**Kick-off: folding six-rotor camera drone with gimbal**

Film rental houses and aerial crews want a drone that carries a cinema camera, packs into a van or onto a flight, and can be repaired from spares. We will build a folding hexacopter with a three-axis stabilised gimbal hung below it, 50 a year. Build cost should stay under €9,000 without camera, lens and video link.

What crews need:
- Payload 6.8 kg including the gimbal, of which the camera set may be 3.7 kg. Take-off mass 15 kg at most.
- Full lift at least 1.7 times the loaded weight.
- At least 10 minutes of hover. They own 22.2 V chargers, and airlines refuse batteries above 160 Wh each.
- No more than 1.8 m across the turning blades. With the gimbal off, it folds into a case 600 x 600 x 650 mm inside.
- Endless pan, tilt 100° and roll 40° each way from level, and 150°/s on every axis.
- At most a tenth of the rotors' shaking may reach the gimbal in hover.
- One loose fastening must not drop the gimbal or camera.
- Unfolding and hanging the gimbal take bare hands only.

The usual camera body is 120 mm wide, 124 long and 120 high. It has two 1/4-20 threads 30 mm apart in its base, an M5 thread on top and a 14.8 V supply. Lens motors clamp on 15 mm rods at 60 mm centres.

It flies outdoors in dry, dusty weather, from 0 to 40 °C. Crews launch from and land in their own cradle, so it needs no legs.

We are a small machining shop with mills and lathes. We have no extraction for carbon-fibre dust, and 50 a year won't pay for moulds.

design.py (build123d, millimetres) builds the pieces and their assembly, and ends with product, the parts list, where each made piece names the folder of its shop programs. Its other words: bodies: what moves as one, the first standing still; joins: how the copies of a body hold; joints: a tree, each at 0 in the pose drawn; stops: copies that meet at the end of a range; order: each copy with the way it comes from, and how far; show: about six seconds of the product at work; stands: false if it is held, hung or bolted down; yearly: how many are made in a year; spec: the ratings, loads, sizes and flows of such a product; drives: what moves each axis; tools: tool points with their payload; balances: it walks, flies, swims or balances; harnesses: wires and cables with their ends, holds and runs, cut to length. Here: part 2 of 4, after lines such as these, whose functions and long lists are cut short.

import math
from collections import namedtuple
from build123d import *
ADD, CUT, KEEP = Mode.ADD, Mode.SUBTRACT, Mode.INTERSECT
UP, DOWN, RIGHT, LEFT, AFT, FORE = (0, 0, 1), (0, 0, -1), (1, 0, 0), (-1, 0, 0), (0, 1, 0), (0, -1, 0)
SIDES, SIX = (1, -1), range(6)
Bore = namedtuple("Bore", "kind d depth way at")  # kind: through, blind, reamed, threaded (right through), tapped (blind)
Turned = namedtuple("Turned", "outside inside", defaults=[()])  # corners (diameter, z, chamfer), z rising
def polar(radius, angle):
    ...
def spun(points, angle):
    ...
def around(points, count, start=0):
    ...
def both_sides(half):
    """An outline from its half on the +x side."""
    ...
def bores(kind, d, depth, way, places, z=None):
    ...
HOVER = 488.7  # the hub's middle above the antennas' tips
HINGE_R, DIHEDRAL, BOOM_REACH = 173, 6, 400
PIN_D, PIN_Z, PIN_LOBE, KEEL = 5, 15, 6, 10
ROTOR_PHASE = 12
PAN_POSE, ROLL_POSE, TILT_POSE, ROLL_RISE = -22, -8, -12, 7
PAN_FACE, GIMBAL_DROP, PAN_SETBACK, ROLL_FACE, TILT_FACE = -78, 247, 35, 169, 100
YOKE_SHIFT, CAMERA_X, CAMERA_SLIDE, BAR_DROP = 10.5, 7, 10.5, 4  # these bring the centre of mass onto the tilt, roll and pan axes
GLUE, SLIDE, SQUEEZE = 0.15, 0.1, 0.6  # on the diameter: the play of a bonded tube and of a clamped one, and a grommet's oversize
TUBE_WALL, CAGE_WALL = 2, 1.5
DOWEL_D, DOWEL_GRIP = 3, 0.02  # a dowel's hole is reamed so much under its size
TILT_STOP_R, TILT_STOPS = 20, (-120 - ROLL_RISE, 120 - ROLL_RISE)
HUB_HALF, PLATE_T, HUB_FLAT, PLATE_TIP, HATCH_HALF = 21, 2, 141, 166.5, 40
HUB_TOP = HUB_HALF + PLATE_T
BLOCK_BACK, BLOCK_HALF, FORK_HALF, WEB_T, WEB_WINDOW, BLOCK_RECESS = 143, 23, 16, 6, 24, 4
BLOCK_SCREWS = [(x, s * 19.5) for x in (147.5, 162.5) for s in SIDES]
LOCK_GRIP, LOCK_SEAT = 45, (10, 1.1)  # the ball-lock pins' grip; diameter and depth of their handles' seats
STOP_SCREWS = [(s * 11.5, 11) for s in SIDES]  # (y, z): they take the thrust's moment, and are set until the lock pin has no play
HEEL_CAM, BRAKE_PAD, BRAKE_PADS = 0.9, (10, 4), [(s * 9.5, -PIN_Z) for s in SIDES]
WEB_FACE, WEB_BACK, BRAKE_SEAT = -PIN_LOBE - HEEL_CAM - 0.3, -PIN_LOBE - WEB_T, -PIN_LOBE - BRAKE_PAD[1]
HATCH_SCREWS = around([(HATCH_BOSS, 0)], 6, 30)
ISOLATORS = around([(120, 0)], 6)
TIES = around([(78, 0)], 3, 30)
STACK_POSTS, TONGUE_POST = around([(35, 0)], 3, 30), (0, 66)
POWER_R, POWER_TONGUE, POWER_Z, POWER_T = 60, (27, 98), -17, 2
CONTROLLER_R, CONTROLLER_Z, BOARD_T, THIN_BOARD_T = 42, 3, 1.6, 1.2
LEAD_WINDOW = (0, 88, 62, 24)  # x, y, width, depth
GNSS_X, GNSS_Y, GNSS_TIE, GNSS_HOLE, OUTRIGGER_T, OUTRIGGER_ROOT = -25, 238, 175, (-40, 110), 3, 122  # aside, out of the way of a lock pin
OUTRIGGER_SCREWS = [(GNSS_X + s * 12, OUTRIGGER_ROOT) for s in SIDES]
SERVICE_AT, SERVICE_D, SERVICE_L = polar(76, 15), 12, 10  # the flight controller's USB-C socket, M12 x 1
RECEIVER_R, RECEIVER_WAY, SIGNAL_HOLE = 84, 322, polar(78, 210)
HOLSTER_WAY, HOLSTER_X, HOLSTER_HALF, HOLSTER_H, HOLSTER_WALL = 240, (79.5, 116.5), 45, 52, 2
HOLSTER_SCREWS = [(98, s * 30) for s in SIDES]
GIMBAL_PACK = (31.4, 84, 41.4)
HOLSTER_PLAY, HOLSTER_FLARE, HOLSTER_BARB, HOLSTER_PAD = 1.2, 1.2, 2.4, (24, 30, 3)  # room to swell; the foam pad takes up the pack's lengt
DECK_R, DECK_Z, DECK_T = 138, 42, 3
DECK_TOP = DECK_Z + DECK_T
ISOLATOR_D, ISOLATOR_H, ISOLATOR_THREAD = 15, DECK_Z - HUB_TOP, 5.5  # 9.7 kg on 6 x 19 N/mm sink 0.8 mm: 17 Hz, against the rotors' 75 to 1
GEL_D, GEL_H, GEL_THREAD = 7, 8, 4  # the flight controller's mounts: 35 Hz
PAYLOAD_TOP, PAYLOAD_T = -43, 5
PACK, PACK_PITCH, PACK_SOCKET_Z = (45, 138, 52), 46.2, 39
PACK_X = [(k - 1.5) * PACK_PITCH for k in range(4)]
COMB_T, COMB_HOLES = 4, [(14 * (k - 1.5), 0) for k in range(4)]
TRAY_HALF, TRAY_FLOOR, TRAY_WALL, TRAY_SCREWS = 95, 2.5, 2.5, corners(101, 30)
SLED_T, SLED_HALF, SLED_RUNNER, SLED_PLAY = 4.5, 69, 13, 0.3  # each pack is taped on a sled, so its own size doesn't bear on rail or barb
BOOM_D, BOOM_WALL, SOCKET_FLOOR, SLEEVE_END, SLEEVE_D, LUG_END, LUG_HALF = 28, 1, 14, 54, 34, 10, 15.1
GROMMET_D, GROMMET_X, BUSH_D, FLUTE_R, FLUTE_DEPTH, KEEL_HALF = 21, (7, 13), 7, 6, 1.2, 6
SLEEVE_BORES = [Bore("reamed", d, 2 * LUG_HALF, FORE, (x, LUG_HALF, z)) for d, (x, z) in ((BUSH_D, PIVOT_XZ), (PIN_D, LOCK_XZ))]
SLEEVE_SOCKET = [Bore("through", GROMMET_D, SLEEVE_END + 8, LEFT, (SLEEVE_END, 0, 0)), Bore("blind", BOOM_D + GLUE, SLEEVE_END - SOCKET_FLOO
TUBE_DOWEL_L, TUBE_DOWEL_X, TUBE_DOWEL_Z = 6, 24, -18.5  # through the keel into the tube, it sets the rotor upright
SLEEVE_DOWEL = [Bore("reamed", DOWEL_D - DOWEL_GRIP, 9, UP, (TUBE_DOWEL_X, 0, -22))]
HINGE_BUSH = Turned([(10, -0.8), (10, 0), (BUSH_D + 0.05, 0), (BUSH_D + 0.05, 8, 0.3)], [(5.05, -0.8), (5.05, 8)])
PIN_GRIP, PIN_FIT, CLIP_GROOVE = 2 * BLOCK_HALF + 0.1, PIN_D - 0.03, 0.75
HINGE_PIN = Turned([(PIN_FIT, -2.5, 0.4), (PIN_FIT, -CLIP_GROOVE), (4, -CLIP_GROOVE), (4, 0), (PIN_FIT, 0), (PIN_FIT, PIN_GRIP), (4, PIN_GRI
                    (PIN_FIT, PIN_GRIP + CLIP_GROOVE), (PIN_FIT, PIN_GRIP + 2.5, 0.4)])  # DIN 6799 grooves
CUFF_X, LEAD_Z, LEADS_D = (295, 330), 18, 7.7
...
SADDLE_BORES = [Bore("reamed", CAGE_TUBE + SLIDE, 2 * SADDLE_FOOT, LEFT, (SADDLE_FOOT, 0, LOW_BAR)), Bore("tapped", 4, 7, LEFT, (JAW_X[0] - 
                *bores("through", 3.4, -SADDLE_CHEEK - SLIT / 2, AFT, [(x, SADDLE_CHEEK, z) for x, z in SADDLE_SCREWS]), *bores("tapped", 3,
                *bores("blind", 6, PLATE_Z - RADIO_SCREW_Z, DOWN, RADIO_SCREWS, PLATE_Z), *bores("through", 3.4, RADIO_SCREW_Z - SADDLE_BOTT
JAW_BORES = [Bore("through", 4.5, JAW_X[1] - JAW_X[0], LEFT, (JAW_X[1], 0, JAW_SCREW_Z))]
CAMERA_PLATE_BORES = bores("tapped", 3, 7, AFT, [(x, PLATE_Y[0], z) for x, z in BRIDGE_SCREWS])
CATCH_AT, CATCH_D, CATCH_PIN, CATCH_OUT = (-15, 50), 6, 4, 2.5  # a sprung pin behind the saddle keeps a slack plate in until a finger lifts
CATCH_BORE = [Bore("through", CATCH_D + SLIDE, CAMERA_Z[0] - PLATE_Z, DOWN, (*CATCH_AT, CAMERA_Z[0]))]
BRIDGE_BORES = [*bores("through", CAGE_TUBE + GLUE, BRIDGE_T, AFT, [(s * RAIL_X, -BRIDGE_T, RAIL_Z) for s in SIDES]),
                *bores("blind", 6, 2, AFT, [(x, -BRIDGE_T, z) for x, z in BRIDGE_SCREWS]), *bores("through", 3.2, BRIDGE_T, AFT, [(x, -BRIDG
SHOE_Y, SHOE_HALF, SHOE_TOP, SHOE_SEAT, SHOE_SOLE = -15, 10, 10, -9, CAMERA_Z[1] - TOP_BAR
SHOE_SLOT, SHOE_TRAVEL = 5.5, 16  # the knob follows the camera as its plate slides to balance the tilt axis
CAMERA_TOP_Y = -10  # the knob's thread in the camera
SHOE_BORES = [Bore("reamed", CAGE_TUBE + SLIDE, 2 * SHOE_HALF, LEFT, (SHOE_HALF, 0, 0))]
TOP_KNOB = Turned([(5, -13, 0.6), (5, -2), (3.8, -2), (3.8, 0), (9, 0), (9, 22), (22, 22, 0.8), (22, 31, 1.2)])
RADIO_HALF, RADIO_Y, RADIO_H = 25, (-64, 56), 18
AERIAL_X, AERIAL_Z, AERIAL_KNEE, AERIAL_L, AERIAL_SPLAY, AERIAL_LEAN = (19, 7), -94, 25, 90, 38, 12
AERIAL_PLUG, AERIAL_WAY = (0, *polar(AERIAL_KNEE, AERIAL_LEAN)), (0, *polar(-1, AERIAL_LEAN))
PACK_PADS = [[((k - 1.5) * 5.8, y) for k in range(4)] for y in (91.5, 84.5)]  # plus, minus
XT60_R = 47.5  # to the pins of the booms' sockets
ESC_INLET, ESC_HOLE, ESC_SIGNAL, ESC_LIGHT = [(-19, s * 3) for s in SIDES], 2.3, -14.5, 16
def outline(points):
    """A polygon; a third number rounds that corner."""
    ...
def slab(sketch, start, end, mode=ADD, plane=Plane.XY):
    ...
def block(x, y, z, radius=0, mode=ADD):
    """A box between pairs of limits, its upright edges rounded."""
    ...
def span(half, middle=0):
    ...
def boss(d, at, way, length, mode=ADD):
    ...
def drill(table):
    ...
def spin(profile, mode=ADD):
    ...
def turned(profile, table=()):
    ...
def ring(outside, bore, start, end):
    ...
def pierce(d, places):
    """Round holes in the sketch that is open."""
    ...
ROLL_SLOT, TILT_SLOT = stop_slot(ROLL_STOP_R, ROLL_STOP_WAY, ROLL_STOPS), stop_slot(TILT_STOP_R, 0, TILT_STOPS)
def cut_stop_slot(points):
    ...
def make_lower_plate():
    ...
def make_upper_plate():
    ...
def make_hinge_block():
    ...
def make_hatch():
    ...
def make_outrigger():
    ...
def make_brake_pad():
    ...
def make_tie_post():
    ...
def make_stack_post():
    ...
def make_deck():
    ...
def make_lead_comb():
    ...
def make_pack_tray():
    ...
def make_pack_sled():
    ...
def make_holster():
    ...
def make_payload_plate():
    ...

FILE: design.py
# ---------------------------------------------------------------- booms
def make_root_sleeve():
    heel = -PIN_Z - HEEL_CAM / math.cos(math.radians(KEEL)) - PIN_LOBE / math.tan(math.radians(45 - KEEL / 2))
    run, rise = polar(SLEEVE_END + 16, KEEL)
    crown = SLEEVE_D / 2 + 0.3
    side = [*spun([(3, HUB_HALF, 3), (-PIN_LOBE, HUB_HALF, PIN_LOBE), (-PIN_LOBE, heel, PIN_LOBE), (run - PIN_LOBE, heel + rise)], -DIHEDRAL), (SLEEVE_END + 6, crown), (LUG_END, crown)]
    with BuildPart() as piece:
        with BuildSketch(Plane.YZ.offset(LUG_END)) as barrel:
            Circle(SLEEVE_D / 2)
            Rectangle(2 * KEEL_HALF, 26, align=(Align.CENTER, Align.MAX))
            fillet([v for v in barrel.vertices() if -20 < v.Y < -5], 5.2)
            pierce(2 * FLUTE_R, [polar(SLEEVE_D / 2 + FLUTE_R - FLUTE_DEPTH, angle) for angle in range(-18, 199, 36)])
        extrude(amount=SLEEVE_END - LUG_END)
        block((-10, LUG_END), span(LUG_HALF), span(26))
        slab(outline(side), *span(SLEEVE_D), KEEP, Plane.XZ)
        drill(SLEEVE_SOCKET + SLEEVE_BORES + SLEEVE_DOWEL)
    return piece.part


def make_hinge_bush():
    return turned(HINGE_BUSH)


def make_hinge_pin():
    return turned(HINGE_PIN)


def wire_slot(start, end, rotor_x=0):
    with BuildSketch(mode=Mode.PRIVATE) as slot:
        with Locations((rotor_x + WIRE_SLOT[0], 0)):
            SlotOverall(*WIRE_SLOT[1:])
    slab(slot.sketch, start, end, CUT)


def make_boom_tube():
    with BuildPart() as piece:
        with BuildSketch(Plane.YZ):
            Circle(BOOM_D / 2)
            Circle(BOOM_D / 2 - BOOM_WALL, mode=CUT)
        extrude(amount=BOOM_L)
        wire_slot(0, BOOM_D, BOOM_REACH - SOCKET_FLOOR)
        drill(TUBE_BORES)
    return piece.part


def make_pod_key():
    _, length, width = WIRE_SLOT
    with BuildPart() as piece:
        with BuildSketch():
            SlotOverall(length - KEY_PLAY, width - KEY_PLAY)
            SlotOverall(length - 2 * KEY_WALL, width - 2 * KEY_WALL, mode=CUT)
        extrude(amount=KEY_H)
    return piece.part


def pod_sketch():
    x, y = POD_SCREWS[0]
    side = [(POD_X[1], POD_HALF, 3)]
    for ear in (x, -x):
        side += [(ear + 7, POD_HALF, 4.2), (ear + 3, y + EAR_R, 3), (ear - 3, y + EAR_R, 3), (ear - 7, POD_HALF, 4.2)]
    side += [(POD_X[0], POD_HALF, 5)]
    return outline(side + [(x, -y, r) for x, y, r in reversed(side)])


def make_pod_tray():
    with BuildPart() as piece:
        slab(pod_sketch(), POD_BOTTOM, POD_TOP)
        block((POD_X[0] + POD_WALL, POD_X[1] - POD_WALL), span(POD_HALF - POD_WALL), (POD_FLOOR, POD_TOP), 3.2, CUT)
        block(POD_X, span(7), (POD_FLOOR + 1.5, POD_TOP), mode=CUT)  # ways for the motor's and the light's leads
        block((POD_X[0], CRADLE_X[0]), span(POD_HALF), (POD_BOTTOM, POD_FLOOR - 1), mode=CUT)
        boss(POD_BORE, (POD_X[0], 0, 0), RIGHT, POD_X[1] - POD_X[0], CUT)
        wire_slot(POD_BOTTOM, POD_FLOOR)
        drill(TRAY_BORES)
    return piece.part


def make_pod_lid():
    with BuildPart() as piece:
        with BuildSketch():
            add(pod_sketch())
            pierce(3.4, POD_SCREWS)
        extrude(amount=LID_T)
    return piece.part


def trough(radius, top):
    with BuildSketch(mode=Mode.PRIVATE) as shape:
        with BuildLine():
            ThreePointArc((-radius, 0), (0, -radius), (radius, 0))
            Polyline((radius, 0), (radius, top), (-radius, top), (-radius, 0))
        make_face()
    return shape.sketch


def make_pod_cradle():
    x, y = POD_SCREWS[0]
    side = [(CRADLE_X[1], CRADLE_R), (x + 7, CRADLE_R, 5.2), (x + 3, y + EAR_R, 3), (-x - 3, y + EAR_R, 3), (-x - 7, CRADLE_R, 5.2), (CRADLE_X[0], CRADLE_R)]
    with BuildPart() as piece:
        slab(trough(CRADLE_R, CRADLE_TOP), *CRADLE_X, plane=Plane.YZ)
        slab(outline(side + [(x, -y, *r) for x, y, *r in reversed(side)]), CRADLE_EAR, CRADLE_TOP)
        slab(trough(POD_BORE / 2, CRADLE_TOP), *CRADLE_X, CUT, Plane.YZ)
        drill(CRADLE_BORES)
    return piece.part


def make_tip_cap():
    plug, top = BOOM_D - 2 * BOOM_WALL - 0.5, POD_BOTTOM - 0.5
    with BuildPart() as piece:
        slab(trough(CRADLE_R, top), 0, 10, plane=Plane.YZ)
        slab(outline([(3, -CRADLE_R - 1), (12, -CRADLE_R - 1), (12, top + 1), (10, top + 1)]), *span(CRADLE_R + 1), CUT, Plane.XZ)
        fillet(piece.faces().filter_by(GeomType.PLANE).sort_by(Axis.X)[-1].edges().sort_by(Axis.Z)[:-1], 2)
        boss(BOOM_D - 0.6, (0, 0, 0), RIGHT, POD_X[1] - CRADLE_X[1] - 0.6)
        boss(plug, (0, 0, 0), LEFT, 6)
        boss(plug - 3, (1, 0, 0), LEFT, 7, CUT)
    return piece.part


def make_light_lens():
    with BuildPart() as piece:
        with BuildSketch():
            RectangleRounded(*LIGHT_LENS[:2], 4)
        extrude(amount=LIGHT_LENS[2])
        fillet(piece.edges().group_by(Axis.Z)[-1], 3)
        block(span(LIGHT_BOARD[0] / 2 + 0.3), span(LIGHT_BOARD[1] / 2 + 0.3), (0, THIN_BOARD_T), 2.5, CUT)
        block(span(LIGHT_BOARD[0] / 2 - 0.7), span(LIGHT_BOARD[1] / 2 - 0.5), (0, 4.2), 2, CUT)
    return piece.part


def make_gap_pad():
    with BuildPart() as piece:
        extrude(speed_controller_sketch(), PAD_T)
        wire_slot(0, PAD_T)
    return piece.part


def make_motor_base():
    return turned(MOTOR_BASE, MOTOR_BASE_BORES)


def make_motor_bell():
    return turned(MOTOR_BELL, BELL_BORES)


def make_motor_shaft():
    return turned(MOTOR_SHAFT)


def make_bearing_spacer():
    return turned(BEARING_SPACER)


def make_propeller_hub():
    with BuildPart() as piece:
        with BuildSketch():
            SlotOverall(FOOT_L, BAR_W, rotation=90)
        extrude(amount=FOOT_T)
        block(span(BAR_W / 2), span(BAR_W / 2), (FOOT_T, BAR_Z[0]))
        with BuildSketch(Plane.XY.offset(BAR_Z[0])):
            SlotOverall(BAR_L, BAR_W)
        extrude(amount=BAR_Z[1] - BAR_Z[0])
        boss(BUMPER_D, (0, 0, BAR_Z[1]), UP, STRAP_Z - BAR_Z[1] - 0.3)
        drill(PROP_HUB_BORES)
    return piece.part


def make_propeller_strap():
    with BuildPart() as piece:
        with BuildSketch():
            SlotOverall(BAR_L, BAR_W)
        extrude(amount=STRAP_T)
        drill(STRAP_BORES)
    return piece.part


def make_blade_sleeve():
    return turned(BLADE_SLEEVE)


def blade_stations():
    """Leading edge, trailing edge, thickness and camber at even steps from the root to the tip."""
    step = (PROP_D / 2 - BLADE_PIVOT - BLADE_START) / (len(BLADE_ROWS) - 1)
    for k, (lead, trail, thickness, share) in enumerate(BLADE_ROWS):
        x = BLADE_START + k * step
        slope = math.tan(share * math.atan(PROP_PITCH / (2 * math.pi * (x + BLADE_PIVOT))))
        yield Vector(x, lead, lead * slope), Vector(x, trail, trail * slope), thickness, share * CAMBER * (lead - trail) * (1 + slope ** 2)


def aerofoil(lead, trail, thickness, camber):
    form = [(0, 0), (0.05, 0.42), (0.16, 0.82), (0.34, 1), (0.56, 0.84), (0.78, 0.48), (1, 0)]
    upper, lower = ([lead + (trail - lead) * u + Vector(0, 0, 4 * u * (1 - u) * camber + s * (EDGE_LAND + v * (thickness - EDGE_LAND)) / 2) for u, v in form] for s in SIDES)
    steps = list(range(len(form)))
    return Face(Wire([Edge.make_spline(upper, parameters=steps), Edge.make_line(upper[-1], lower[-1]), Edge.make_spline(lower[::-1], parameters=steps), Edge.make_line(lower[0], upper[0])]))


def make_blade_ccw():
    with BuildPart() as piece:
        loft([aerofoil(*station) for station in blade_stations()])
        Cylinder(ROOT_D / 2, ROOT_T, rotation=(0, 0, 180))
        Hole((PIVOT_D + 0.03) / 2)
    return piece.part


def make_blade_cw():
    blade = make_blade_ccw()
    with BuildPart() as piece:
        mirror(blade, Plane.XZ)
    return piece.part


# ---------------------------------------------------------------- quick release and gimbal motors
def make_release_socket():
    nose = SOCKET_CLAMP_Y - 6
    with BuildPart() as piece:
        slab(outline(both_sides([(LUG, nose, 2), (LUG, -SOCKET_HALF, 3.1), (SOCKET_HALF, -SOCKET_HALF, 6), (SOCKET_HALF, SOCKET_HALF + 4, 4)])), 0, SOCKET_H)
        boss(SPIGOT_D, (0, 0, 0), UP, SOCKET_H, CUT)
        block((0, SOCKET_HALF), (nose, 0), (SOCKET_H - 0.5, SOCKET_H), mode=CUT)  # the closing jaw stands clear of the plate
        block(span(SLIT / 2), (nose, 0), (0, SOCKET_H), mode=CUT)
        drill(SOCKET_BORES)
    return piece.part


def make_release_spigot():
    return turned(SPIGOT, SPIGOT_BORES)


def make_thumb_screw():
    return turned(THUMB_SCREW)


def make_release_screw():
    return turned(RELEASE_SCREW)


def make_motor_can():
    with BuildPart() as piece:
        spin(MOTOR_CAN)
        cut_stop_slot(ROLL_SLOT)  # it stays empty on the pan motor
        drill(MOTOR_CAN_BORES)
    return piece.part


def make_end_shield():
    return turned(END_SHIELD, END_SHIELD_BORES)


def make_hollow_shaft():
    return turned(HOLLOW_SHAFT, HOLLOW_SHAFT_BORES)


def motor_cap(table):
    with BuildPart() as piece:
        spin(MOTOR_CAP)
        block((0, CAN_D), span(CABLE_SLOT / 2), (CAP_Z, HAT_END - HAT_FLOOR), mode=CUT)
        drill(table)
    return piece.part


ROLL_CAP_BORES = bores("through", 2.7, CAN_FLANGE, UP, CAN_SCREWS, CAP_Z)


def make_pan_cap():
    return motor_cap(ROLL_CAP_BORES + PAN_CAP_BORES)


def make_roll_cap():
    return motor_cap(ROLL_CAP_BORES)


def tilt_sketch(d, tail_end, tail_w, tail_r):
    """A tilt pod's round with the tail that leads to the yoke."""
    with BuildSketch(mode=Mode.PRIVATE) as shape:
        Circle(d / 2)
        add(outline([(0, -tail_w / 2), (tail_end, -tail_w / 2, tail_r), (tail_end, tail_w / 2, tail_r), (0, tail_w / 2)]))
        fillet([v for v in shape.vertices() if 0 < v.X < d / 2], 5.2)
    return shape.sketch


def make_tilt_housing():
    with BuildPart() as piece:
        slab(tilt_sketch(TILT_D, TAIL_END, TAIL_W, 1.5), 0, TILT_L)
        spin(Turned(TILT_BORE), CUT)
        cut_stop_slot(TILT_SLOT)  # it stays empty on the idler
        drill(TILT_HOUSING_BORES + TAIL_DOWEL)
    return piece.part


def make_tilt_shield():
    seat = SMALL.seats[1]
    with BuildPart() as piece:
        slab(tilt_sketch(TILT_D, DUCT_X + 9, 18, 6), TILT_L, TILT_CAP_Z)
        boss(50, (0, 0, seat), UP, TILT_L - seat)
        boss(49.4, (0, 0, TILT_CAP_Z), UP, SMALL.shield - TILT_CAP_Z)
        boss(SMALL.bearing[2] + 0.02, (0, 0, seat), UP, SMALL.bearing[3] + WAVE_T, CUT)
        boss(23, (0, 0, seat), UP, SMALL.shield - seat, CUT)
        drill(TILT_SHIELD_BORES)
    return piece.part


def make_tilt_shaft():
    return turned(TILT_SHAFT, TILT_SHAFT_BORES)


def pod_cap(end):
    with BuildPart() as piece:
        spin(Turned([(TILT_D, TILT_CAP_Z), (TILT_D, end - 6), (TILT_D - 8, end)]))
        block((0, DUCT_X + 9), span(9), (TILT_CAP_Z, end - 1), 6)
        spin(Turned([(50, TILT_CAP_Z), (50, end - 4), (47, end - 2.2)]), CUT)
        block((0, DUCT_X + 7), span(7), (TILT_CAP_Z, end - 2.2), 4, CUT)
        spin(Turned([(36, end - 0.8), (39, end)]), CUT)
        drill(bores("through", 2.3, end - TILT_CAP_Z, DOWN, TILT_SCREWS, end))
        with BuildSketch(Plane.XY.offset(TILT_SCREW_Z)):
            with PolarLocations(math.hypot(*TILT_SCREWS[0]) + 2, 4, 45):
                SlotCenterToCenter(4, 4.2)
        extrude(amount=end, mode=CUT)
    return piece.part


def make_tilt_cap():
    return pod_cap(TILT_END)


def make_idler_cap():
    return pod_cap(IDLER_END)


# ---------------------------------------------------------------- pan arm and yoke
def make_pan_clamp():
    nose = BALANCE_SCREWS[0][0] + 5
    with BuildPart() as piece:
        slab(outline([(-CLAMP_HALF, CLAMP_TOP), (-CLAMP_HALF, -13, 11), (CLAMP_HALF - 6, -13, 6), (CLAMP_HALF, -LUG, 5.2), (nose, -LUG, 1), (nose, LUG, 2), (CLAMP_HALF, LUG, 5.2), (CLAMP_HALF, CLAMP_TOP)]),
             *span(CLAMP_L / 2), plane=Plane.XZ)
        block((0, nose), span(CLAMP_L / 2), span(SLIT / 2), mode=CUT)
        drill(PAN_CLAMP_BORES + CLAMP_KEY)
    return piece.part


def make_pan_rod():
    with BuildPart() as piece:
        with BuildSketch():
            Circle(ROD_D / 2)
            Circle(ROD_D / 2 - TUBE_WALL, mode=CUT)
        extrude(amount=ROD_Y[1] - ROD_Y[0])
        with BuildSketch(Plane.YZ):
            with Locations((0, sum(ROD_KEYWAY) / 2 - ROD_Y[0])):
                SlotCenterToCenter(ROD_KEYWAY[1] - ROD_KEYWAY[0], DOWEL_D + KEY_PLAY, rotation=90)
        extrude(amount=-ROD_D, mode=CUT)
        drill(ROD_BORES)
    return piece.part


def make_rod_stop():
    return turned(ROD_STOP)


def arm_sketch():
    with BuildSketch(mode=Mode.PRIVATE) as shape:
        with BuildLine():
            Polyline(*[p[:2] for p in reversed(ARM_BACK)], ARM_THROAT[1])
            ThreePointArc(ARM_THROAT[1], ARM_THROAT[0], ARM_BACK[-1])
        make_face()
        for y, z, radius in ARM_BACK[:4]:
            fillet(shape.vertices().sort_by_distance((y, z, 0))[0], radius)
    return shape.sketch


def pocket(sketch, radius):
    """What a cutter of that radius clears of a sketch."""
    core = sketch.faces().sort_by(SortBy.AREA)[-1].outer_wire().offset_2d(-radius)
    return Face(core.offset_2d(radius))

def make_pan_arm():
    with BuildSketch() as room:
        add(Face(arm_sketch().wire().offset_2d(-ARM_WALL)))
        with Locations((ARM_FRONT, ROD_Z)):
            Rectangle(2 * (ROD_Y[1] + 2 - ARM_FRONT), 80, mode=CUT)
        add(outline(spun([(HANGER_Y - HEEL_T, 30), (HANGER_Y + 5, 30), (HANGER_Y + 5, FOOT_Z[1] + 14), (HANGER_Y - HEEL_T, FOOT_Z[1] + 2, 4)], ROLL_RISE)), mode=CUT)
        pierce(7, ARM_SCREWS)
    with BuildPart() as piece:
        slab(arm_sketch(), -ARM_HALF, ARM_HALF - COVER_T, plane=Plane.YZ)
        slab(pocket(room.sketch, 5.2), ARM_FLOOR - ARM_HALF, ARM_HALF, CUT, Plane.YZ)
        drill(ARM_BORES + GCU_BORES + FOOT_BORES)
    return piece.part


def make_arm_cover():
    with BuildPart() as piece:
        with BuildSketch():
            add(arm_sketch())
            pierce(2.7, ARM_SCREWS)
            pierce(8.5, [(ROD_SCREW_Y, ROD_Z)])
        extrude(amount=COVER_T)
    return piece.part


def make_roll_hanger():
    with BuildPart() as piece:
        with BuildSketch():
            add(tilt_sketch(CAN_D + 1, FOOT_Z[1], 2 * ARM_HALF, 6))
            Circle(HAT_D / 2 + 0.05, mode=CUT)
        extrude(amount=HANGER_T)
        drill(HANGER_BORES)
    return piece.part


def make_roll_beam():
    with BuildSketch() as room:
        add(outline([p[:2] if p[2] < 5 else p for p in BEAM_ROOM]))
        pierce(7, BEAM_SCREWS)
    with BuildPart() as piece:
        slab(outline(BEAM_OUTLINE), -BEAM_HALF, BEAM_TOP)
        slab(pocket(room.sketch, 4.2), BEAM_FLOOR - BEAM_HALF, BEAM_TOP, CUT)
        with BuildSketch(Plane.XY.offset(-BEAM_HALF)):  # finger grooves
            with Locations(*GRIPS):
                Circle(GRIP_D / 2)
        extrude(amount=2 * BEAM_HALF, mode=CUT)
        drill(BEAM_BORES + BEAM_DOWELS)
    return piece.part


def make_beam_lid():
    with BuildPart() as piece:
        with BuildSketch():
            add(outline(BEAM_OUTLINE))
            pierce(2.7, BEAM_SCREWS)
        extrude(amount=COVER_T)
    return piece.part


def make_yoke_tube():
    ends = (0, YOKE_TUBE_Y[1] - YOKE_TUBE_Y[0])
    return turned(Turned([(YOKE_TUBE_D, z) for z in ends], [(YOKE_TUBE_D - 2 * TUBE_WALL, z) for z in ends]), YOKE_TUBE_BORES)


# ---------------------------------------------------------------- cage
def make_cage_hub():
    with BuildPart() as piece:
        with BuildSketch(Plane.XY.offset(CAGE_HUB_Z[0])) as shape:
            Circle(CAGE_HUB_D / 2)
            RectangleRounded(20, 2 * CAGE_HUB_HALF, 1.5)
            with Locations((TILT_STOP_R, 0)):  # an ear for the stop pin
                Circle(5)
            fillet([v for v in shape.vertices() if 2 < abs(v.Y) < CAGE_HUB_D / 2], 5.2)
        extrude(amount=CAGE_HUB_Z[1] - CAGE_HUB_Z[0])
        drill(CAGE_HUB_BORES)
    return piece.part


def cage_tube(length):
    return ring(CAGE_TUBE, CAGE_TUBE - 2 * CAGE_WALL, 0, length)


def make_upper_post():
    return cage_tube(POST_TOP - POST_ROOT)


def make_lower_post():
    return cage_tube(-POST_BOTTOM - POST_ROOT)


def make_cage_bar():
    return cage_tube(2 * BAR_HALF)


def make_lens_rod():
    return cage_tube(RAIL_Y[1] - RAIL_Y[0])


def make_post_cap():
    return turned(POST_CAP)


def make_bar_clamp():
    half, nose = BAR_CLAMP_HALF, BAR_CLAMP_KNOB - 5
    with BuildPart() as piece:
        slab(outline([(-BAR_CLAMP_ARM, -half, 1.5), (-LUG, -half), (-LUG, nose, 1), (LUG, nose, 2), (LUG, -half, 5), (half + 0.5, -5, 6), (half + 0.5, half, 10), (-BAR_CLAMP_ARM, half, 1.5)]), *span(half))
        block(span(SLIT / 2), (nose, 0), span(half), mode=CUT)
        drill(BAR_CLAMP_BORES)
    return piece.part


def flank(z):
    """Half the dovetail's width at a height."""
    return DOVETAIL_HALF - (z - PLATE_Z) / math.tan(math.radians(DOVETAIL))


def make_saddle():
    face, top = JAW_X[0] - 0.6, JAW_Z[1]
    with BuildPart() as piece:
        slab(outline([(-SADDLE_FOOT, SADDLE_BOTTOM, 2), (SADDLE_FOOT, SADDLE_BOTTOM, 2), (SADDLE_FOOT, JAW_Z[0]), (face, JAW_Z[0]), (face, PLATE_Z), (-flank(PLATE_Z), PLATE_Z), (-flank(top), top), (-JAW_X[1], top, 1),
                      (-JAW_X[1], PLATE_Z - 4, 2), (-SADDLE_FOOT, PLATE_Z - 10, 4.2)]), *span(SADDLE_HALF), plane=Plane.XZ)
        block(span(SADDLE_FOOT), (-SADDLE_HALF, SADDLE_CHEEK), (SADDLE_BOTTOM, JAW_Z[0]), mode=CUT)
        block(span(SADDLE_FOOT), (SADDLE_CHEEK, 0), (SADDLE_BOTTOM, SADDLE_BOTTOM + 0.5), mode=CUT)  # the closing cheek stands clear of the transmitter
        block(span(SADDLE_FOOT), span(SLIT / 2), (SADDLE_BOTTOM, LOW_BAR), mode=CUT)
        drill(SADDLE_BORES)
    return piece.part


def make_saddle_jaw():
    (face, back), (bottom, top) = JAW_X, JAW_Z
    with BuildPart() as piece:
        slab(outline([(face - 0.6, bottom), (back, bottom, 1), (back, top, 1), (flank(top), top), (flank(JAW_FLOOR), JAW_FLOOR), (face, JAW_FLOOR), (face, bottom + 2), (face - 0.6, bottom + 2)]), *span(SADDLE_HALF), plane=Plane.XZ)
        drill(JAW_BORES)
    return piece.part


def make_camera_plate():
    land, top = PLATE_Z + PLATE_LAND, CAMERA_Z[0]
    with BuildPart() as piece:
        slab(outline(both_sides([(flank(land), PLATE_Z), (flank(land), land), (flank(top), top)])), -PLATE_Y[1], -PLATE_Y[0], plane=Plane.XZ)
        for width, roof in ((12, CAMERA_SCREW_Z), (6.6, top)):
            with BuildSketch(Plane.XY.offset(PLATE_Z)):
                with Locations((0, CAMERA_SLOT[0])):
                    SlotCenterToCenter(CAMERA_SLOT[1], width, rotation=90)
            extrude(amount=roof - PLATE_Z, mode=CUT)
        front, back = PLATE_Y[0] + 13, PLATE_Y[1] - 4
        for s, y in ((1, (front, back)), (-1, (front, CATCH_AT[1] - CATCH_D)), (-1, (CATCH_AT[1] + CATCH_D, back))):
            block((s * 8.5, s * 21.5), y, (PLATE_Z, top - 2), 4, CUT)
        drill(CAMERA_PLATE_BORES + CATCH_BORE)
    return piece.part


def make_rod_bridge():
    with BuildPart() as piece:
        slab(outline(both_sides([(RAIL_X + 10.5, PLATE_Z, 9), (RAIL_X + 10.5, RAIL_Z + 10.5, 9), (RAIL_X - 7, RAIL_Z + 10.5, 6), (RAIL_X - 15, CAMERA_Z[0], 5)])), 0, BRIDGE_T, plane=Plane.XZ)
        drill(BRIDGE_BORES)
    return piece.part


def make_top_shoe():
    toe = SHOE_Y - SHOE_TRAVEL - 6
    with BuildPart() as piece:
        slab(outline([(toe, SHOE_SOLE, 1), (SHOE_TOP, SHOE_SOLE, 3), (SHOE_TOP, SHOE_TOP, 8), (-SHOE_TOP, SHOE_TOP, 8), (-SHOE_TOP, SHOE_SEAT), (toe, SHOE_SEAT, 1)]), *span(SHOE_HALF), plane=Plane.YZ)
        with BuildSketch(Plane.XY.offset(SHOE_SOLE)):
            with Locations((0, SHOE_Y - SHOE_TRAVEL / 2)):
                SlotCenterToCenter(SHOE_TRAVEL, SHOE_SLOT, rotation=90)
        extrude(amount=SHOE_SEAT - SHOE_SOLE, mode=CUT)
        drill(SHOE_BORES)
    return piece.part


def make_top_knob():
    return turned(TOP_KNOB)


def make_sensor_cap():
    roof, board = SENSOR_CAP_H - 1.5, SPACER_L + THIN_BOARD_T
    with BuildPart() as piece:
        spin(Turned([(CAGE_HUB_D, 0), (CAGE_HUB_D, SENSOR_CAP_H, 1)], [(SENSOR_D + 1, 0), (SENSOR_D + 1, roof), (0, roof)]))
        for x, y in SENSOR_SCREWS:
            boss(5, (x, y, board), UP, roof - board)
        block(span(3.5), (-CAGE_HUB_D, -15), (0, roof), mode=CUT)  # for the camera's lead
        drill(bores("through", 2.3, SENSOR_CAP_H, UP, SENSOR_SCREWS, 0))
    return piece.part


# ---------------------------------------------------------------- bare boards
def speed_controller_sketch():
    with BuildSketch(mode=Mode.PRIVATE) as shape:
        with Locations((sum(ESC_X) / 2, 0)):
            RectangleRounded(ESC_X[1] - ESC_X[0], 2 * ESC_HALF, 3)
        pierce(2.2, ESC_SCREWS)
    return shape.sketch


def make_speed_controller():
    with BuildPart() as piece:
        extrude(speed_controller_sketch(), BOARD_T)
        drill(bores("through", ESC_HOLE, BOARD_T, UP, ESC_INLET, 0))
    return piece.part


def make_light_board():
    with BuildPart() as piece:
        with BuildSketch():
            RectangleRounded(*LIGHT_BOARD, 2.5)
        extrude(amount=THIN_BOARD_T)
    return piece.part


def make_power_board():
    half, end = POWER_TONGUE
    hexagon = around([(POWER_R / math.cos(math.radians(30)), 0, 8)], 6, 150)[:5]
    root = (POWER_R - half / 2) / math.cos(math.radians(30))
    with BuildPart() as piece:
        with BuildSketch():
            add(outline(hexagon + both_sides([(half, root, 3), (half, end, 4)])))
            pierce(3.2, [*STACK_POSTS, TONGUE_POST])
            pierce(3, sum(PACK_PADS, []))
            pierce(2.7, around([(XT60_R, s * 3.6) for s in SIDES], 6))  # XT60
        extrude(amount=POWER_T)
    return piece.part


def round_board(d, thickness, hole, places, centre=0):
    with BuildPart() as piece:
        with BuildSketch():
            Circle(d / 2)
            pierce(hole, places)
            if centre:
                Circle(centre / 2, mode=CUT)
        extrude(amount=thickness)
    return piece.part


def make_flight_controller():
    return round_board(2 * CONTROLLER_R, BOARD_T, 3.2, STACK_POSTS)


def make_drive_board():
    return round_board(DRIVE_D, THIN_BOARD_T, 2.2, DRIVE_SCREWS, DRIVE_HOLE)


def make_sensor_board():
    return round_board(SENSOR_D, THIN_BOARD_T, 2.2, SENSOR_SCREWS)


def make_gimbal_controller():
    with BuildPart() as piece:
        with BuildSketch():
            RectangleRounded(*GCU, 3)
            pierce(2.2, GCU_SCREWS)
        extrude(amount=BOARD_T)
    return piece.part


# ---------------------------------------------------------------- bought parts
HEADS = {"ISO4762": {2: (3.8, 2, 1.5), 2.5: (4.5, 2.5, 2), 3: (5.5, 3, 2.5), 4: (7, 4, 3)}, "ISO7380": {2.5: (4.7, 1.4, 1.5), 3: (5.7, 1.65, 2), 4: (7.6, 2.2, 2.5)},
         "TAPPING": {2.9: (5.5, 2.4, 2)}, "UNC": {6.35: (11, 3.4, 4)}}  # diameter, height, key


def make_screw(standard, d, length):
    across, high, key = HEADS[standard][d]
    head = [(across, high, d / 10)] if standard == "ISO4762" else [(across, high * 0.2), (across * 0.85, high * 0.6), (across * 0.5, high)]
    with BuildPart() as piece:
        spin(Turned([(d, -length, d / 8), (d, 0), (across, 0), *head]))
        with BuildSketch(Plane.XY.offset(high)):
            RegularPolygon(key / 2, 6, major_radius=False)
        extrude(amount=-0.55 * high, mode=CUT)
    return piece.part


def make_set_screw():  # ISO 4026 M4 x 6
    with BuildPart() as piece:
        spin(Turned([(4, -WEB_T, 0.45), (4, 0)]))
        with BuildSketch():
            RegularPolygon(1, 6, major_radius=False)
        extrude(amount=-2, mode=CUT)
    return piece.part


def make_dowel(d, length):  # ISO 2338
    return turned(Turned([(d, 0, d / 10), (d, length, d / 10)]))


def make_nut(d, flats, hexagon, height):
    with BuildPart() as piece:
        with BuildSketch():
            RegularPolygon(flats / 2, 6, major_radius=False)
        extrude(amount=hexagon)
        boss(0.94 * flats, (0, 0, 0), UP, height)
        boss(d, (0, 0, 0), UP, height, CUT)
    return piece.part


def make_clip(groove, outside, gap, thickness):
    with BuildPart() as piece:
        with BuildSketch():
            Circle(outside / 2)
            Circle(groove / 2, mode=CUT)
            Rectangle(outside, gap, align=(Align.MIN, Align.CENTER), mode=CUT)
        extrude(amount=thickness)
    return piece.part


def make_bearing(sizes):
    bore, inner, outside, width = sizes
    return ring(inner, bore, 0, width), ring(outside, inner + 0.2, 0, width)


def make_isolator():  # as loaded
    half = [(ISOLATOR_D, 0, 0.3), (ISOLATOR_D, 1.5), (ISOLATOR_D - 0.6, 2.5)]
    return turned(Turned(half + [(d, ISOLATOR_H - z, *edge) for d, z, *edge in reversed(half)]),
                  [Bore("blind", 4, ISOLATOR_THREAD, UP, (0, 0, 0)), Bore("blind", 4, ISOLATOR_THREAD, DOWN, (0, 0, ISOLATOR_H))])


def make_gel_mount():
    return turned(Turned([(3, -GEL_THREAD, 0.3), (3, 0), (GEL_D, 0), (GEL_D, GEL_H)]), [Bore("blind", 3, GEL_THREAD, DOWN, (0, 0, GEL_H))])


def make_slip_ring(start, end):
    """Capsule and rotor."""
    rings, top = (start + 3, end - 5), end - 3
    return (turned(Turned([(SLIP_D - 0.06, start), (SLIP_D - 0.06, top)], [(0, start), (0, rings[0] - 0.1), (9.6, rings[0] - 0.1), (9.6, rings[1] + 0.1), (8.1, rings[1] + 0.1), (8.1, top)])),
            turned(Turned([(9.5, rings[0]), (9.5, rings[1]), (8, rings[1]), (8, end)])))


def make_catch_body():
    top = CAMERA_Z[0] - PLATE_Z - 0.5
    return turned(Turned([(CATCH_D, 0), (CATCH_D, top, 0.3)], [(CATCH_PIN + 0.1, 0), (CATCH_PIN + 0.1, 3), (5.1, 3), (5.1, 7 + CATCH_OUT), (0, 7 + CATCH_OUT)]))


def make_catch_pin():  # its bevel rides up the saddle as the plate goes in
    half = CATCH_PIN / 2
    with BuildPart() as piece:
        spin(Turned([(CATCH_PIN, -CATCH_OUT), (CATCH_PIN, 3), (5, 3), (5, 7)]))
        slab(outline([(0.4 - half, -CATCH_OUT), (half + 0.1, -CATCH_OUT), (half + 0.1, 0.1)]), *span(CATCH_PIN), CUT, Plane.YZ)
    return piece.part


def make_holster_pad():  # as squeezed
    with BuildPart() as piece:
        block(span(HOLSTER_PAD[0] / 2), (0, HOLSTER_PAD[2]), span(HOLSTER_PAD[1] / 2, GIMBAL_PACK[2] / 2))
    return piece.part


def make_service_socket():
    with BuildPart() as piece:
        spin(Turned([(SERVICE_D + 3, -1.5, 0.5), (SERVICE_D + 3, 0), (SERVICE_D, 0), (SERVICE_D, SERVICE_L, 0.5)]))
        with BuildSketch(Plane.XY.offset(-1.5)):
            SlotOverall(8.4, 2.6)  # USB-C
        extrude(amount=6.2, mode=CUT)
    return piece.part


def make_lock_pin():  # its balls are drawn pressed in
    with BuildPart() as piece:
        spin(Turned([(PIN_FIT, -LOCK_GRIP - 6, 0.6), (PIN_FIT, 0), (9, 0), (9, 6, 0.8), (4, 6), (4, 8, 0.4)]))
        with Locations((0, -2.6, 3.5)):
            Torus(6.5, 0.8)
    return piece.part


def make_lead_cuff():
    with BuildPart() as piece:
        with BuildSketch(Plane.YZ):
            Circle(BOOM_D / 2 + 1.3)
            add(outline(both_sides([(11.5, 10), (4.6, LEAD_Z + 5, 3)])))
            Circle(BOOM_D / 2 + 0.02, mode=CUT)
            with Locations((0, LEAD_Z - 2)):
                SlotCenterToCenter(4, LEADS_D, rotation=90, mode=CUT)
        extrude(amount=CUFF_X[1] - CUFF_X[0])
    return piece.part


def make_lift_stator():  # twelve wound teeth
    with BuildPart() as piece:
        with BuildSketch(Plane.XY.offset(11)):
            Circle(33)
            Circle(11, mode=CUT)
            with PolarLocations(27, 12, 15):
                Rectangle(16, 1.6, mode=CUT)
        extrude(amount=8)
        with BuildSketch(Plane.XY.offset(8)):
            with PolarLocations(24, 12):
                RectangleRounded(14, 7.6, 3)
        extrude(amount=14)
        block((STATOR_LEADS[0], -23), span(6), (BASE_T + 0.2, 8.2))  # the leads' sleeve, bent over the base's rim
        block((STATOR_LEADS[0], -28.2), span(6), (1.5, BASE_T + 0.2))
    return piece.part


def make_magnet_ring():  # fourteen magnets in a steel ring
    with BuildPart() as piece:
        with BuildSketch(Plane.XY.offset(9.5)):
            Circle(36.75)
            Circle(33.5, mode=CUT)
            with PolarLocations(33.5, 14):
                Rectangle(3.6, 3, mode=CUT)
        extrude(amount=11.5)
    return piece.part


def make_flight_pack():
    with BuildPart() as piece:
        Box(*PACK, align=(Align.CENTER, Align.CENTER, Align.MIN))
        fillet(piece.edges().filter_by(lambda e: e.center().Z > 1), 2)
    return piece.part


def make_gimbal_pack():
    with BuildPart() as piece:
        Box(*GIMBAL_PACK, align=(Align.CENTER, Align.MAX, Align.MIN))
        fillet(piece.edges().filter_by(Axis.Y), 2)
        for k in range(4):  # charge lamps
            boss(2.5, (GIMBAL_PACK[0] / 2, -30, 14 + 4.5 * k), LEFT, 0.6, CUT)
    return piece.part


def make_gnss():
    with BuildPart() as piece:
        block(span(11), span(14), (0, 10), 4)
        fillet(piece.edges().group_by(Axis.Z)[-1], 2)
    return piece.part


def make_receiver():
    with BuildPart() as piece:
        block((-8, 30), (-5, 19), (0, 10), 2)
        boss(6.35, (0, 0, 0), DOWN, 10)  # SMA
    return piece.part


def make_stub_aerial():
    with BuildPart() as piece:
        spin(Turned([(10, -44), (18, -40), (18, -30), (9, -26), (9, 0, 0.5)]))
        boss(6.35, (0, 0, 0), DOWN, 6, CUT)  # SMA
    return piece.part


def mount_ears(angle, play=0):
    with BuildSketch(mode=Mode.PRIVATE) as shape:
        for turn in (0, 90):
            Rectangle(2 * MOUNT_EARS, 16 + play, rotation=angle + turn)
        Circle((MOUNT_EARS + play) / 2, mode=KEEP)
    return shape.sketch


def make_camera():
    (front, back), (bottom, top) = CAMERA_Y, CAMERA_Z
    with BuildPart() as piece:
        slab(outline([(-CAMERA_HALF, bottom, 4), (CAMERA_HALF, bottom, 4), (CAMERA_HALF, top, 5), (-34, top, 5), (-CAMERA_HALF, top - 26, 5)]), -back, -front, plane=Plane.XZ)
        chamfer(piece.edges().group_by(Axis.Y)[-1], 3)
        boss(82, (0, front, LENS_Z), FORE, 8)
        boss(72, (0, front, LENS_Z), FORE, front - LENS_Y[2])
        for angle in (110, 290):  # ears of the lens lock
            x, z = polar(38, angle)
            boss(10, (x, front - 10, LENS_Z + z), FORE, 8)
        boss(MOUNT_D, (0, LENS_Y[2], LENS_Z), AFT, 12, CUT)
        boss(MOUNT_EARS + 0.4, (0, LENS_Y[2] + 3, LENS_Z), AFT, 2, CUT)
        slab(Pos(0, LENS_Z) * mount_ears(45, 0.4), -LENS_Y[2] - 3, -LENS_Y[2], CUT, Plane.XZ)
        for k in range(4):  # side buttons
            boss(6, (CAMERA_HALF, front + 20, 11 + 9 * k), RIGHT, 1.2)
        for k in range(5):
            boss(3, (CAMERA_HALF, 39, 19 + 8 * k), RIGHT, 0.8)
        slab(outline([(50, 16, 2), (68, 16, 2), (68, 47, 2), (50, 47, 2)]), CAMERA_HALF, CAMERA_HALF + 0.8, plane=Plane.YZ)  # type plate
        block((CAMERA_HALF - 0.6, CAMERA_HALF), span(0.4, front + 12), (bottom + 4, top - 5), mode=CUT)  # the front shell's seam
        block((-30, CAMERA_HALF - 5), span(0.4, front + 14), (top - 0.6, top), mode=CUT)
        for x, z in ((52, top - 8), (-48, top - 28), (52, bottom + 20), (-52, bottom + 20)):  # and its screws
            boss(4.5, (x, front, z), FORE, 0.8)
        for k in range(6):  # cooling louvres
            block((CAMERA_HALF - 2, CAMERA_HALF), (73, 98), span(2, 8 + 9 * k), mode=CUT)
        for s in SIDES:
            block(span(7, 12 + s * 26), (18, 92), (top - 1.5, top), 3, CUT)
        boss(5, (0, CAMERA_TOP_Y, top), DOWN, 9, CUT)
        for y in CAMERA_SCREWS:
            boss(6.35, (0, y, bottom), UP, 7, CUT)
    return piece.part


def make_lens():
    length, barrel = LENS_Y[2] - LENS_Y[0] - 1, LENS_Y[2] - LENS_Y[1]
    with BuildPart() as piece:
        spin(Turned([(MOUNT_D, -10, 0.5), (MOUNT_D, 0), (70, 0), (70, 4), (80, 4), (80, 10), (74, 10), (74, 17), (79, 17, 0.5), (79, 26, 0.5), (76, 26), (76, barrel - 3), (80, barrel - 3), (80, barrel), (75, barrel), (75, length)]))
        slab(mount_ears(0), -5, -3)
        spin(Turned([(38, length - 12), (38, length - 7), (54, length - 2), (56, length)]), CUT)
    return piece.part


def make_lens_ring():
    return turned(Turned([(LENS_D, LENS_Y[2] - LENS_Y[1], 1), (LENS_D, LENS_Y[2] - LENS_Y[0], 1.2)], [(75, LENS_Y[2] - LENS_Y[1]), (75, LENS_Y[2] - LENS_Y[0], 0.5)]))


def make_lens_glass():
    seat = LENS_Y[2] - LENS_Y[0] - 13
    with BuildPart() as piece:
        with BuildSketch(Plane.XZ):
            with BuildLine():
                Polyline((0, seat + 6), (0, seat), (19, seat), (19, seat + 2))
                TangentArc((0, seat + 6), (19, seat + 2), tangent=(1, 0))
            make_face()
        revolve(axis=Axis.Z)
    return piece.part


def make_lens_motor():
    with BuildPart() as piece:
        with BuildSketch(Plane.XZ):
            with Locations((21, 8)):
                SlotOverall(68, 24, rotation=90)
            Circle(11.5)
            Rectangle(20, 20, align=(Align.MIN, Align.CENTER))
            Circle(CAGE_TUBE / 2, mode=CUT)
        extrude(amount=22)
        boss(37.2, (21, -8, 30), FORE, 6)  # drive gear at its pitch circle
    return piece.part


def make_transmitter():
    with BuildPart() as piece:
        block(span(RADIO_HALF), RADIO_Y, (SADDLE_BOTTOM - RADIO_H, SADDLE_BOTTOM), 3)
        chamfer(piece.edges().group_by(Axis.Z)[0], 1.5)
        for k in range(7):  # vents
            block((RADIO_HALF - 1.5, RADIO_HALF), span(1.5, -34 + 7 * k), span(5, SADDLE_BOTTOM - 11), mode=CUT)
        for x in AERIAL_X:
            boss(6.35, (x, RADIO_Y[0], AERIAL_Z), FORE, 5)  # SMA
        drill(bores("blind", 3, 6, DOWN, RADIO_SCREWS, SADDLE_BOTTOM))
    return piece.part


def make_rod_aerial():
    with BuildPart() as piece:
        spin(Turned([(5, -AERIAL_L, 1.2), (8, -26), (8, 0)]))
        boss(9.5, AERIAL_PLUG, AERIAL_WAY, AERIAL_KNEE + 6)
        boss(6.35, AERIAL_PLUG, AERIAL_WAY, 5, CUT)  # SMA
    return piece.part


# ---------------------------------------------------------------- places
def facing(at, way, x_way=None):
    """A place whose z axis points that way."""
    return Plane(at, x_dir=x_way, z_dir=way).location


def seats(frames, places, z, way=UP):
    return [frame * facing((*p[:2], z), way) for frame in frames for p in places]


HUB = Pos(0, 0, HOVER)
SPOKES = [HUB * Rot(0, 0, 60 * k) for k in SIX]
BOOMS = [spoke * Pos(HINGE_R, 0, 0) * Rot(0, -DIHEDRAL, 0) for spoke in SPOKES]
LOCK_PINS = [spoke * facing((HINGE_R, BLOCK_HALF, PIN_Z), AFT, LEFT if k in (1, 2) else RIGHT) for k, spoke in enumerate(SPOKES)]
PODS = [boom * Pos(BOOM_REACH, 0, 0) for boom in BOOMS]
LIGHTS = [pod * facing((POD_X[1], 0, LIGHT_Z), RIGHT, AFT) for pod in PODS]
MOTORS = [pod * Pos(0, 0, POD_TOP + LID_T) for pod in PODS]
ROTORS = [motor * Rot(0, 0, ROTOR_PHASE - 60 * k) for k, motor in enumerate(MOTORS)]
PROPS = [rotor * Pos(0, 0, BELL_TOP) for rotor in ROTORS]
BLADES = [[prop * Rot(0, 0, angle) * Pos(BLADE_PIVOT, 0, BLADE_Z) for angle in (0, 180)] for prop in PROPS]
RECEIVER = HUB * Rot(0, 0, RECEIVER_WAY) * Pos(RECEIVER_R, 0, -HUB_HALF)
GNSS = HUB * Pos(GNSS_X, GNSS_Y, HUB_TOP + OUTRIGGER_T) * Rot(0, 0, 90)
SERVICE = HUB * Pos(*SERVICE_AT, -HUB_TOP)
HOLSTER = HUB * Rot(0, 0, HOLSTER_WAY) * Pos(0, 0, -HUB_TOP)
HOLSTERED = HOLSTER * Pos(sum(HOLSTER_X) / 2, HOLSTER_HALF - HOLSTER_WALL - HOLSTER_PAD[2], HOLSTER_WALL - HOLSTER_H)
SOCKET = HUB * Pos(0, 0, SOCKET_Z)
ARM = HUB * Rot(0, 0, PAN_POSE) * Pos(0, -PAN_SETBACK, PAN_FACE - GIMBAL_DROP)
FOOT = ARM * Rot(ROLL_RISE, 0, 0)
YOKE = FOOT * Rot(0, ROLL_POSE, 0) * Pos(-YOKE_SHIFT, 0, 0)
CAGE = YOKE * Rot(TILT_POSE, 0, 0)
BARS = CAGE * Pos(0, 0, -BAR_DROP)
SADDLE = BARS * Pos(CAMERA_X, 0, 0)
CAMERA = SADDLE * Pos(0, -CAMERA_SLIDE, 0)
PLATE_CATCH = CAMERA * Pos(*CATCH_AT, PLATE_Z)
CANS = [ARM * facing((0, PAN_SETBACK, GIMBAL_DROP), DOWN, AFT), FOOT * facing((0, ROLL_FACE, 0), AFT, UP)]
SHAFTS = [HUB * facing((0, 0, PAN_FACE), DOWN, AFT), YOKE * facing((YOKE_SHIFT, ROLL_FACE, 0), AFT, UP)]
TILT_PODS, TILT_SHAFTS = ([frame * facing((s * TILT_FACE, 0, 0), (s, 0, 0), AFT) for s in SIDES] for frame in (YOKE, CAGE))
DRIVES = [CANS[0] * Pos(0, 0, LARGE.board), CANS[1] * Pos(0, 0, LARGE.board), TILT_PODS[0] * Pos(0, 0, SMALL.board)]
PAN_CLAMP = ARM * Pos(0, PAN_SETBACK, ROD_Z)
CONTROL = ARM * facing((ARM_FLOOR - ARM_HALF + SPACER_L, *GCU_AT), RIGHT, (0, *polar(1, GCU_LEAN)))
SENSOR = CAGE * facing((-TILT_FACE - CAGE_HUB_Z[0], 0, 0), RIGHT, AFT)
BAR_CLAMPS = [BARS * Pos(s * POST_X, 0, z) * Rot(0, 90 - 90 * s, 0) for z in (TOP_BAR, LOW_BAR) for s in SIDES]
COMB = HUB * Pos(*LEAD_WINDOW[:2], DECK_TOP - COMB_T)
LOOM_GROMMET = CANS[1] * Pos(FOOT_DUCT, 0, CAP_Z + CAN_FLANGE + 2)
DUCT_GROMMETS = [pod * Pos(DUCT_X, 0, TILT_L + TILT_FLANGE / 2) for pod in TILT_PODS]
LENS = CAMERA * facing((0, LENS_Y[2], LENS_Z), FORE)
LENS_MOTOR = CAMERA * Pos(RAIL_X, -36, RAIL_Z)

SCREWS = {"Lower plate screw": ("ISO7380", 3, 8), "Upper plate screw": ("ISO7380", 3, 8), "Hatch screw": ("TAPPING", 2.9, 9.5), "Tray screw": ("TAPPING", 2.9, 9.5),
          "Holster screw": ("TAPPING", 2.9, 8), "Stack screw": ("ISO7380", 3, 12), "Controller screw": ("ISO7380", 3, 5), "Deck screw": ("ISO7380", 4, 10),
          "Payload screw": ("ISO7380", 4, 12), "Socket screw": ("ISO7380", 4, 12), "Pod screw": ("ISO4762", 3, 25), "Pod board screw": ("ISO4762", 2, 6),
          "Propeller screw": ("ISO4762", 3, 8), "Blade bolt": ("ISO7380", 4, 20), "Output screw": ("ISO4762", 3, 10), "Pan cap screw": ("ISO4762", 2.5, 10),
          "Roll cap screw": ("ISO4762", 2.5, 16), "Drive screw": ("ISO4762", 2, 10), "Pan clamp screw": ("ISO7380", 3, 8), "Hanger screw": ("ISO7380", 4, 12),
          "Arm board screw": ("ISO4762", 2, 8), "Arm cover screw": ("ISO7380", 2.5, 6), "Beam lid screw": ("ISO7380", 2.5, 6), "Tilt cap screw": ("ISO4762", 2, 12),
          "Balance screw": ("ISO4762", 4, 14), "Cage hub screw": ("ISO4762", 2.5, 10), "Sensor screw": ("ISO4762", 2, 16), "Bridge screw": ("ISO4762", 3, 16),
          "Saddle screw": ("ISO4762", 3, 16), "Transmitter screw": ("ISO4762", 3, 30), "Isolator screw": ("ISO7380", 4, 8), "Isolator foot screw": ("ISO7380", 4, 6),
          "Outrigger screw": ("ISO7380", 3, 10), "Rod screw": ("ISO7380", 4, 40)}

if __name__ == "__main__":
    screw = {name: make_screw(*sizes) for name, sizes in SCREWS.items()}
    lift_inner, lift_outer = make_bearing(LIFT_BEARING)
    large_inner, large_outer = make_bearing(LARGE.bearing)
    small_inner, small_outer = make_bearing(SMALL.bearing)
    slip_capsule, slip_rotor = make_slip_ring(*SLIP_Z)
    tilt_capsule, tilt_slip_rotor = make_slip_ring(*TILT_SLIP_Z)
    nut_m3, nut_m4 = make_nut(3, 5.5, 2.4, 4), make_nut(4, 7, 3.2, 5)  # ISO 10511

    def at_each(places, piece, shift=Pos()):
        return [place * shift * piece for place in places]

    assembly = Compound(children=[
        HUB * Pos(0, 0, -HUB_TOP) * make_lower_plate(),  # Lower plate-1
        HUB * Pos(0, 0, HUB_HALF) * make_upper_plate(),  # Upper plate-1
        *at_each(SPOKES, make_hinge_block(), Pos(HINGE_R, 0, 0)),  # Hinge block
        *at_each([spoke * facing((HINGE_R + WEB_BACK, *p), LEFT) for spoke in SPOKES for p in STOP_SCREWS], make_set_screw()),  # Stop screw
        *at_each([spoke * facing((HINGE_R + BRAKE_SEAT, *p), RIGHT) for spoke in SPOKES for p in BRAKE_PADS], make_brake_pad()),  # Brake pad
        *at_each(seats(SPOKES, BLOCK_SCREWS, -HUB_TOP, DOWN), screw["Lower plate screw"]),  # Lower plate screw
        *at_each(seats(SPOKES, BLOCK_SCREWS, HUB_TOP), screw["Upper plate screw"]),  # Upper plate screw
        *at_each(SPOKES, make_hatch(), Rot(0, 0, 30)),  # Hatch
        *at_each(seats([HUB], HATCH_SCREWS, HUB_TOP) + seats([HUB], HATCH_SCREWS, -HUB_TOP, DOWN), screw["Hatch screw"]),  # Hatch screw
        *at_each(seats([HUB], [*STACK_POSTS, TONGUE_POST], -HUB_HALF), ring(7, 3.2, 0, POWER_Z + HUB_HALF)),  # Stack spacer
        *at_each(seats([HUB], [*STACK_POSTS, TONGUE_POST], -HUB_TOP, DOWN), screw["Stack screw"]),  # Stack screw
        HUB * Pos(*TONGUE_POST, POWER_Z + POWER_T) * nut_m3,  # Stack nut-1
        HUB * Pos(0, 0, POWER_Z) * make_power_board(),  # Power board-1
        *at_each(seats([HUB], STACK_POSTS, POWER_Z + POWER_T), make_stack_post()),  # Stack post
        *at_each(seats([HUB], STACK_POSTS, CONTROLLER_Z - GEL_H), make_gel_mount()),  # Controller mount
        HUB * Pos(0, 0, CONTROLLER_Z) * make_flight_controller(),  # Flight controller-1
        *at_each(seats([HUB], STACK_POSTS, CONTROLLER_Z + BOARD_T), screw["Controller screw"]),  # Controller screw
        RECEIVER * make_receiver(),  # Receiver-1
        RECEIVER * Pos(0, 0, -4) * make_stub_aerial(),  # Stub aerial-1
        GNSS * make_gnss(),  # Satellite unit-1
        HUB * Pos(0, 0, HUB_TOP) * make_outrigger(),  # Outrigger-1
        *at_each(seats([HUB], OUTRIGGER_SCREWS, HUB_TOP + OUTRIGGER_T), screw["Outrigger screw"]),  # Outrigger screw
        *at_each(seats([HUB], OUTRIGGER_SCREWS, HUB_HALF, DOWN), nut_m3),  # Outrigger nut
        SERVICE * make_service_socket(),  # Service socket-1
        SERVICE * Pos(0, 0, PLATE_T) * make_nut(SERVICE_D, 14, 3, 3),  # Service nut-1
        HOLSTER * make_holster(),  # Holster-1
        *at_each(seats([HOLSTER], HOLSTER_SCREWS, PLATE_T), screw["Holster screw"]),  # Holster screw
        HOLSTERED * make_gimbal_pack(),  # Gimbal pack-1
        HOLSTERED * make_holster_pad(),  # Holster pad-1
        *at_each(seats([HUB], ISOLATORS, HUB_TOP), make_isolator()),  # Isolator
        *at_each(seats([HUB], ISOLATORS, HUB_HALF, DOWN), screw["Isolator foot screw"]),  # Isolator foot screw
        *at_each(seats([HUB], ISOLATORS, DECK_TOP), screw["Isolator screw"]),  # Isolator screw
        HUB * Pos(0, 0, DECK_Z) * make_deck(),  # Deck-1
        *at_each(seats([HUB], TIES, DECK_TOP), screw["Deck screw"]),  # Deck screw
        COMB * make_lead_comb(),  # Lead comb-1
        HUB * Pos(0, 0, DECK_TOP) * make_pack_tray(),  # Pack tray-1
        *at_each(seats([HUB], TRAY_SCREWS, DECK_Z, DOWN), screw["Tray screw"]),  # Tray screw
        *at_each([HUB * Pos(x, 0, DECK_TOP + TRAY_FLOOR) for x in PACK_X], make_pack_sled()),  # Pack sled
        *at_each([HUB * Pos(x, 0, DECK_TOP + TRAY_FLOOR + SLED_T) for x in PACK_X], make_flight_pack()),  # Flight pack
        *at_each(seats([HUB], TIES, PAYLOAD_TOP), make_tie_post()),  # Tie post
        HUB * Pos(0, 0, PAYLOAD_TOP - PAYLOAD_T) * make_payload_plate(),  # Payload plate-1
        *at_each(seats([HUB], TIES, PAYLOAD_TOP - PAYLOAD_T, DOWN), screw["Payload screw"]),  # Payload screw
        SOCKET * make_release_socket(),  # Release socket-1
        SOCKET * Pos(*DOWEL_AT, DOWEL_DEPTH - DOWEL_L) * make_dowel(DOWEL_D, DOWEL_L),  # Socket dowel-1
        *at_each(seats([HUB], SOCKET_SCREWS, PAYLOAD_TOP), screw["Socket screw"]),  # Socket screw
        SOCKET * make_release_spigot(),  # Release spigot-1
        SOCKET * facing((LUG, SOCKET_CLAMP_Y, SOCKET_H / 2), RIGHT) * make_release_screw(),  # Release screw-1

        *at_each(BOOMS, make_root_sleeve()),  # Root sleeve
        *at_each([spoke * facing((HINGE_R, s * LUG_HALF, -PIN_Z), (0, -s, 0)) for spoke in SPOKES for s in SIDES], make_hinge_bush()),  # Hinge bush
        *at_each(SPOKES, make_hinge_pin(), facing((HINGE_R, PIN_GRIP / 2, -PIN_Z), FORE)),  # Hinge pin
        *at_each([spoke * facing((HINGE_R, s * PIN_GRIP / 2, -PIN_Z), (0, s, 0), LEFT) for spoke in SPOKES for s in SIDES], make_clip(4, 9, 3.4, 0.7)),  # Hinge clip
        *at_each(LOCK_PINS + [SOCKET * facing((SOCKET_HALF, CATCH_Y, CATCH_Z), RIGHT)], make_lock_pin(), Pos(0, 0, -LOCK_SEAT[1])),  # Lock pin
        *at_each(BOOMS, ring(GROMMET_D + SQUEEZE, 7.4, *GROMMET_X), facing((0, 0, 0), RIGHT)),  # Boom grommet
        *at_each(BOOMS, make_boom_tube(), Pos(SOCKET_FLOOR, 0, 0)),  # Boom tube
        *at_each(seats(BOOMS, [(TUBE_DOWEL_X, 0)], TUBE_DOWEL_Z) + [pod * facing(TAIL_DOWEL[0].at, AFT) for pod in TILT_PODS], make_dowel(DOWEL_D, TUBE_DOWEL_L)),  # Tube dowel
        *at_each(PODS, ring(BOOM_D - 2 * BOOM_WALL + SQUEEZE, 7.4, *POD_GROMMET_X), facing((0, 0, 0), RIGHT)),  # Pod grommet
        *at_each(PODS, make_pod_key(), Pos(WIRE_SLOT[0], 0, POD_FLOOR - KEY_H)),  # Pod key
        *at_each(BOOMS, make_lead_cuff(), Pos(CUFF_X[0], 0, 0)),  # Lead cuff
        *at_each(PODS, make_pod_tray()),  # Pod tray
        *at_each(PODS, make_pod_cradle()),  # Pod cradle
        *at_each(PODS, make_pod_lid(), Pos(0, 0, POD_TOP)),  # Pod lid
        *at_each(seats(PODS, POD_SCREWS, CRADLE_EAR, DOWN), screw["Pod screw"]),  # Pod screw
        *at_each(PODS, make_tip_cap(), Pos(CRADLE_X[1], 0, 0)),  # Tip cap
        *at_each(PODS, make_gap_pad(), Pos(0, 0, POD_FLOOR)),  # Gap pad
        *at_each(PODS, make_speed_controller(), Pos(0, 0, POD_FLOOR + PAD_T)),  # Speed controller
        *at_each(seats(PODS, ESC_SCREWS, POD_FLOOR + PAD_T + BOARD_T), screw["Pod board screw"]),  # Pod board screw
        *at_each(LIGHTS, make_light_board()),  # Light board
        *at_each(LIGHTS, make_light_lens()),  # Light lens
        *at_each(MOTORS, make_motor_base()),  # Motor base
        *at_each(MOTORS, make_lift_stator()),  # Lift stator
        *at_each([motor * Pos(0, 0, z) for motor in MOTORS for z in LIFT_BEARING_Z], lift_outer),  # Lift bearing outer
        *at_each([rotor * Pos(0, 0, z) for rotor in ROTORS for z in LIFT_BEARING_Z], lift_inner),  # Lift bearing inner
        *at_each(ROTORS, make_motor_shaft()),  # Motor shaft
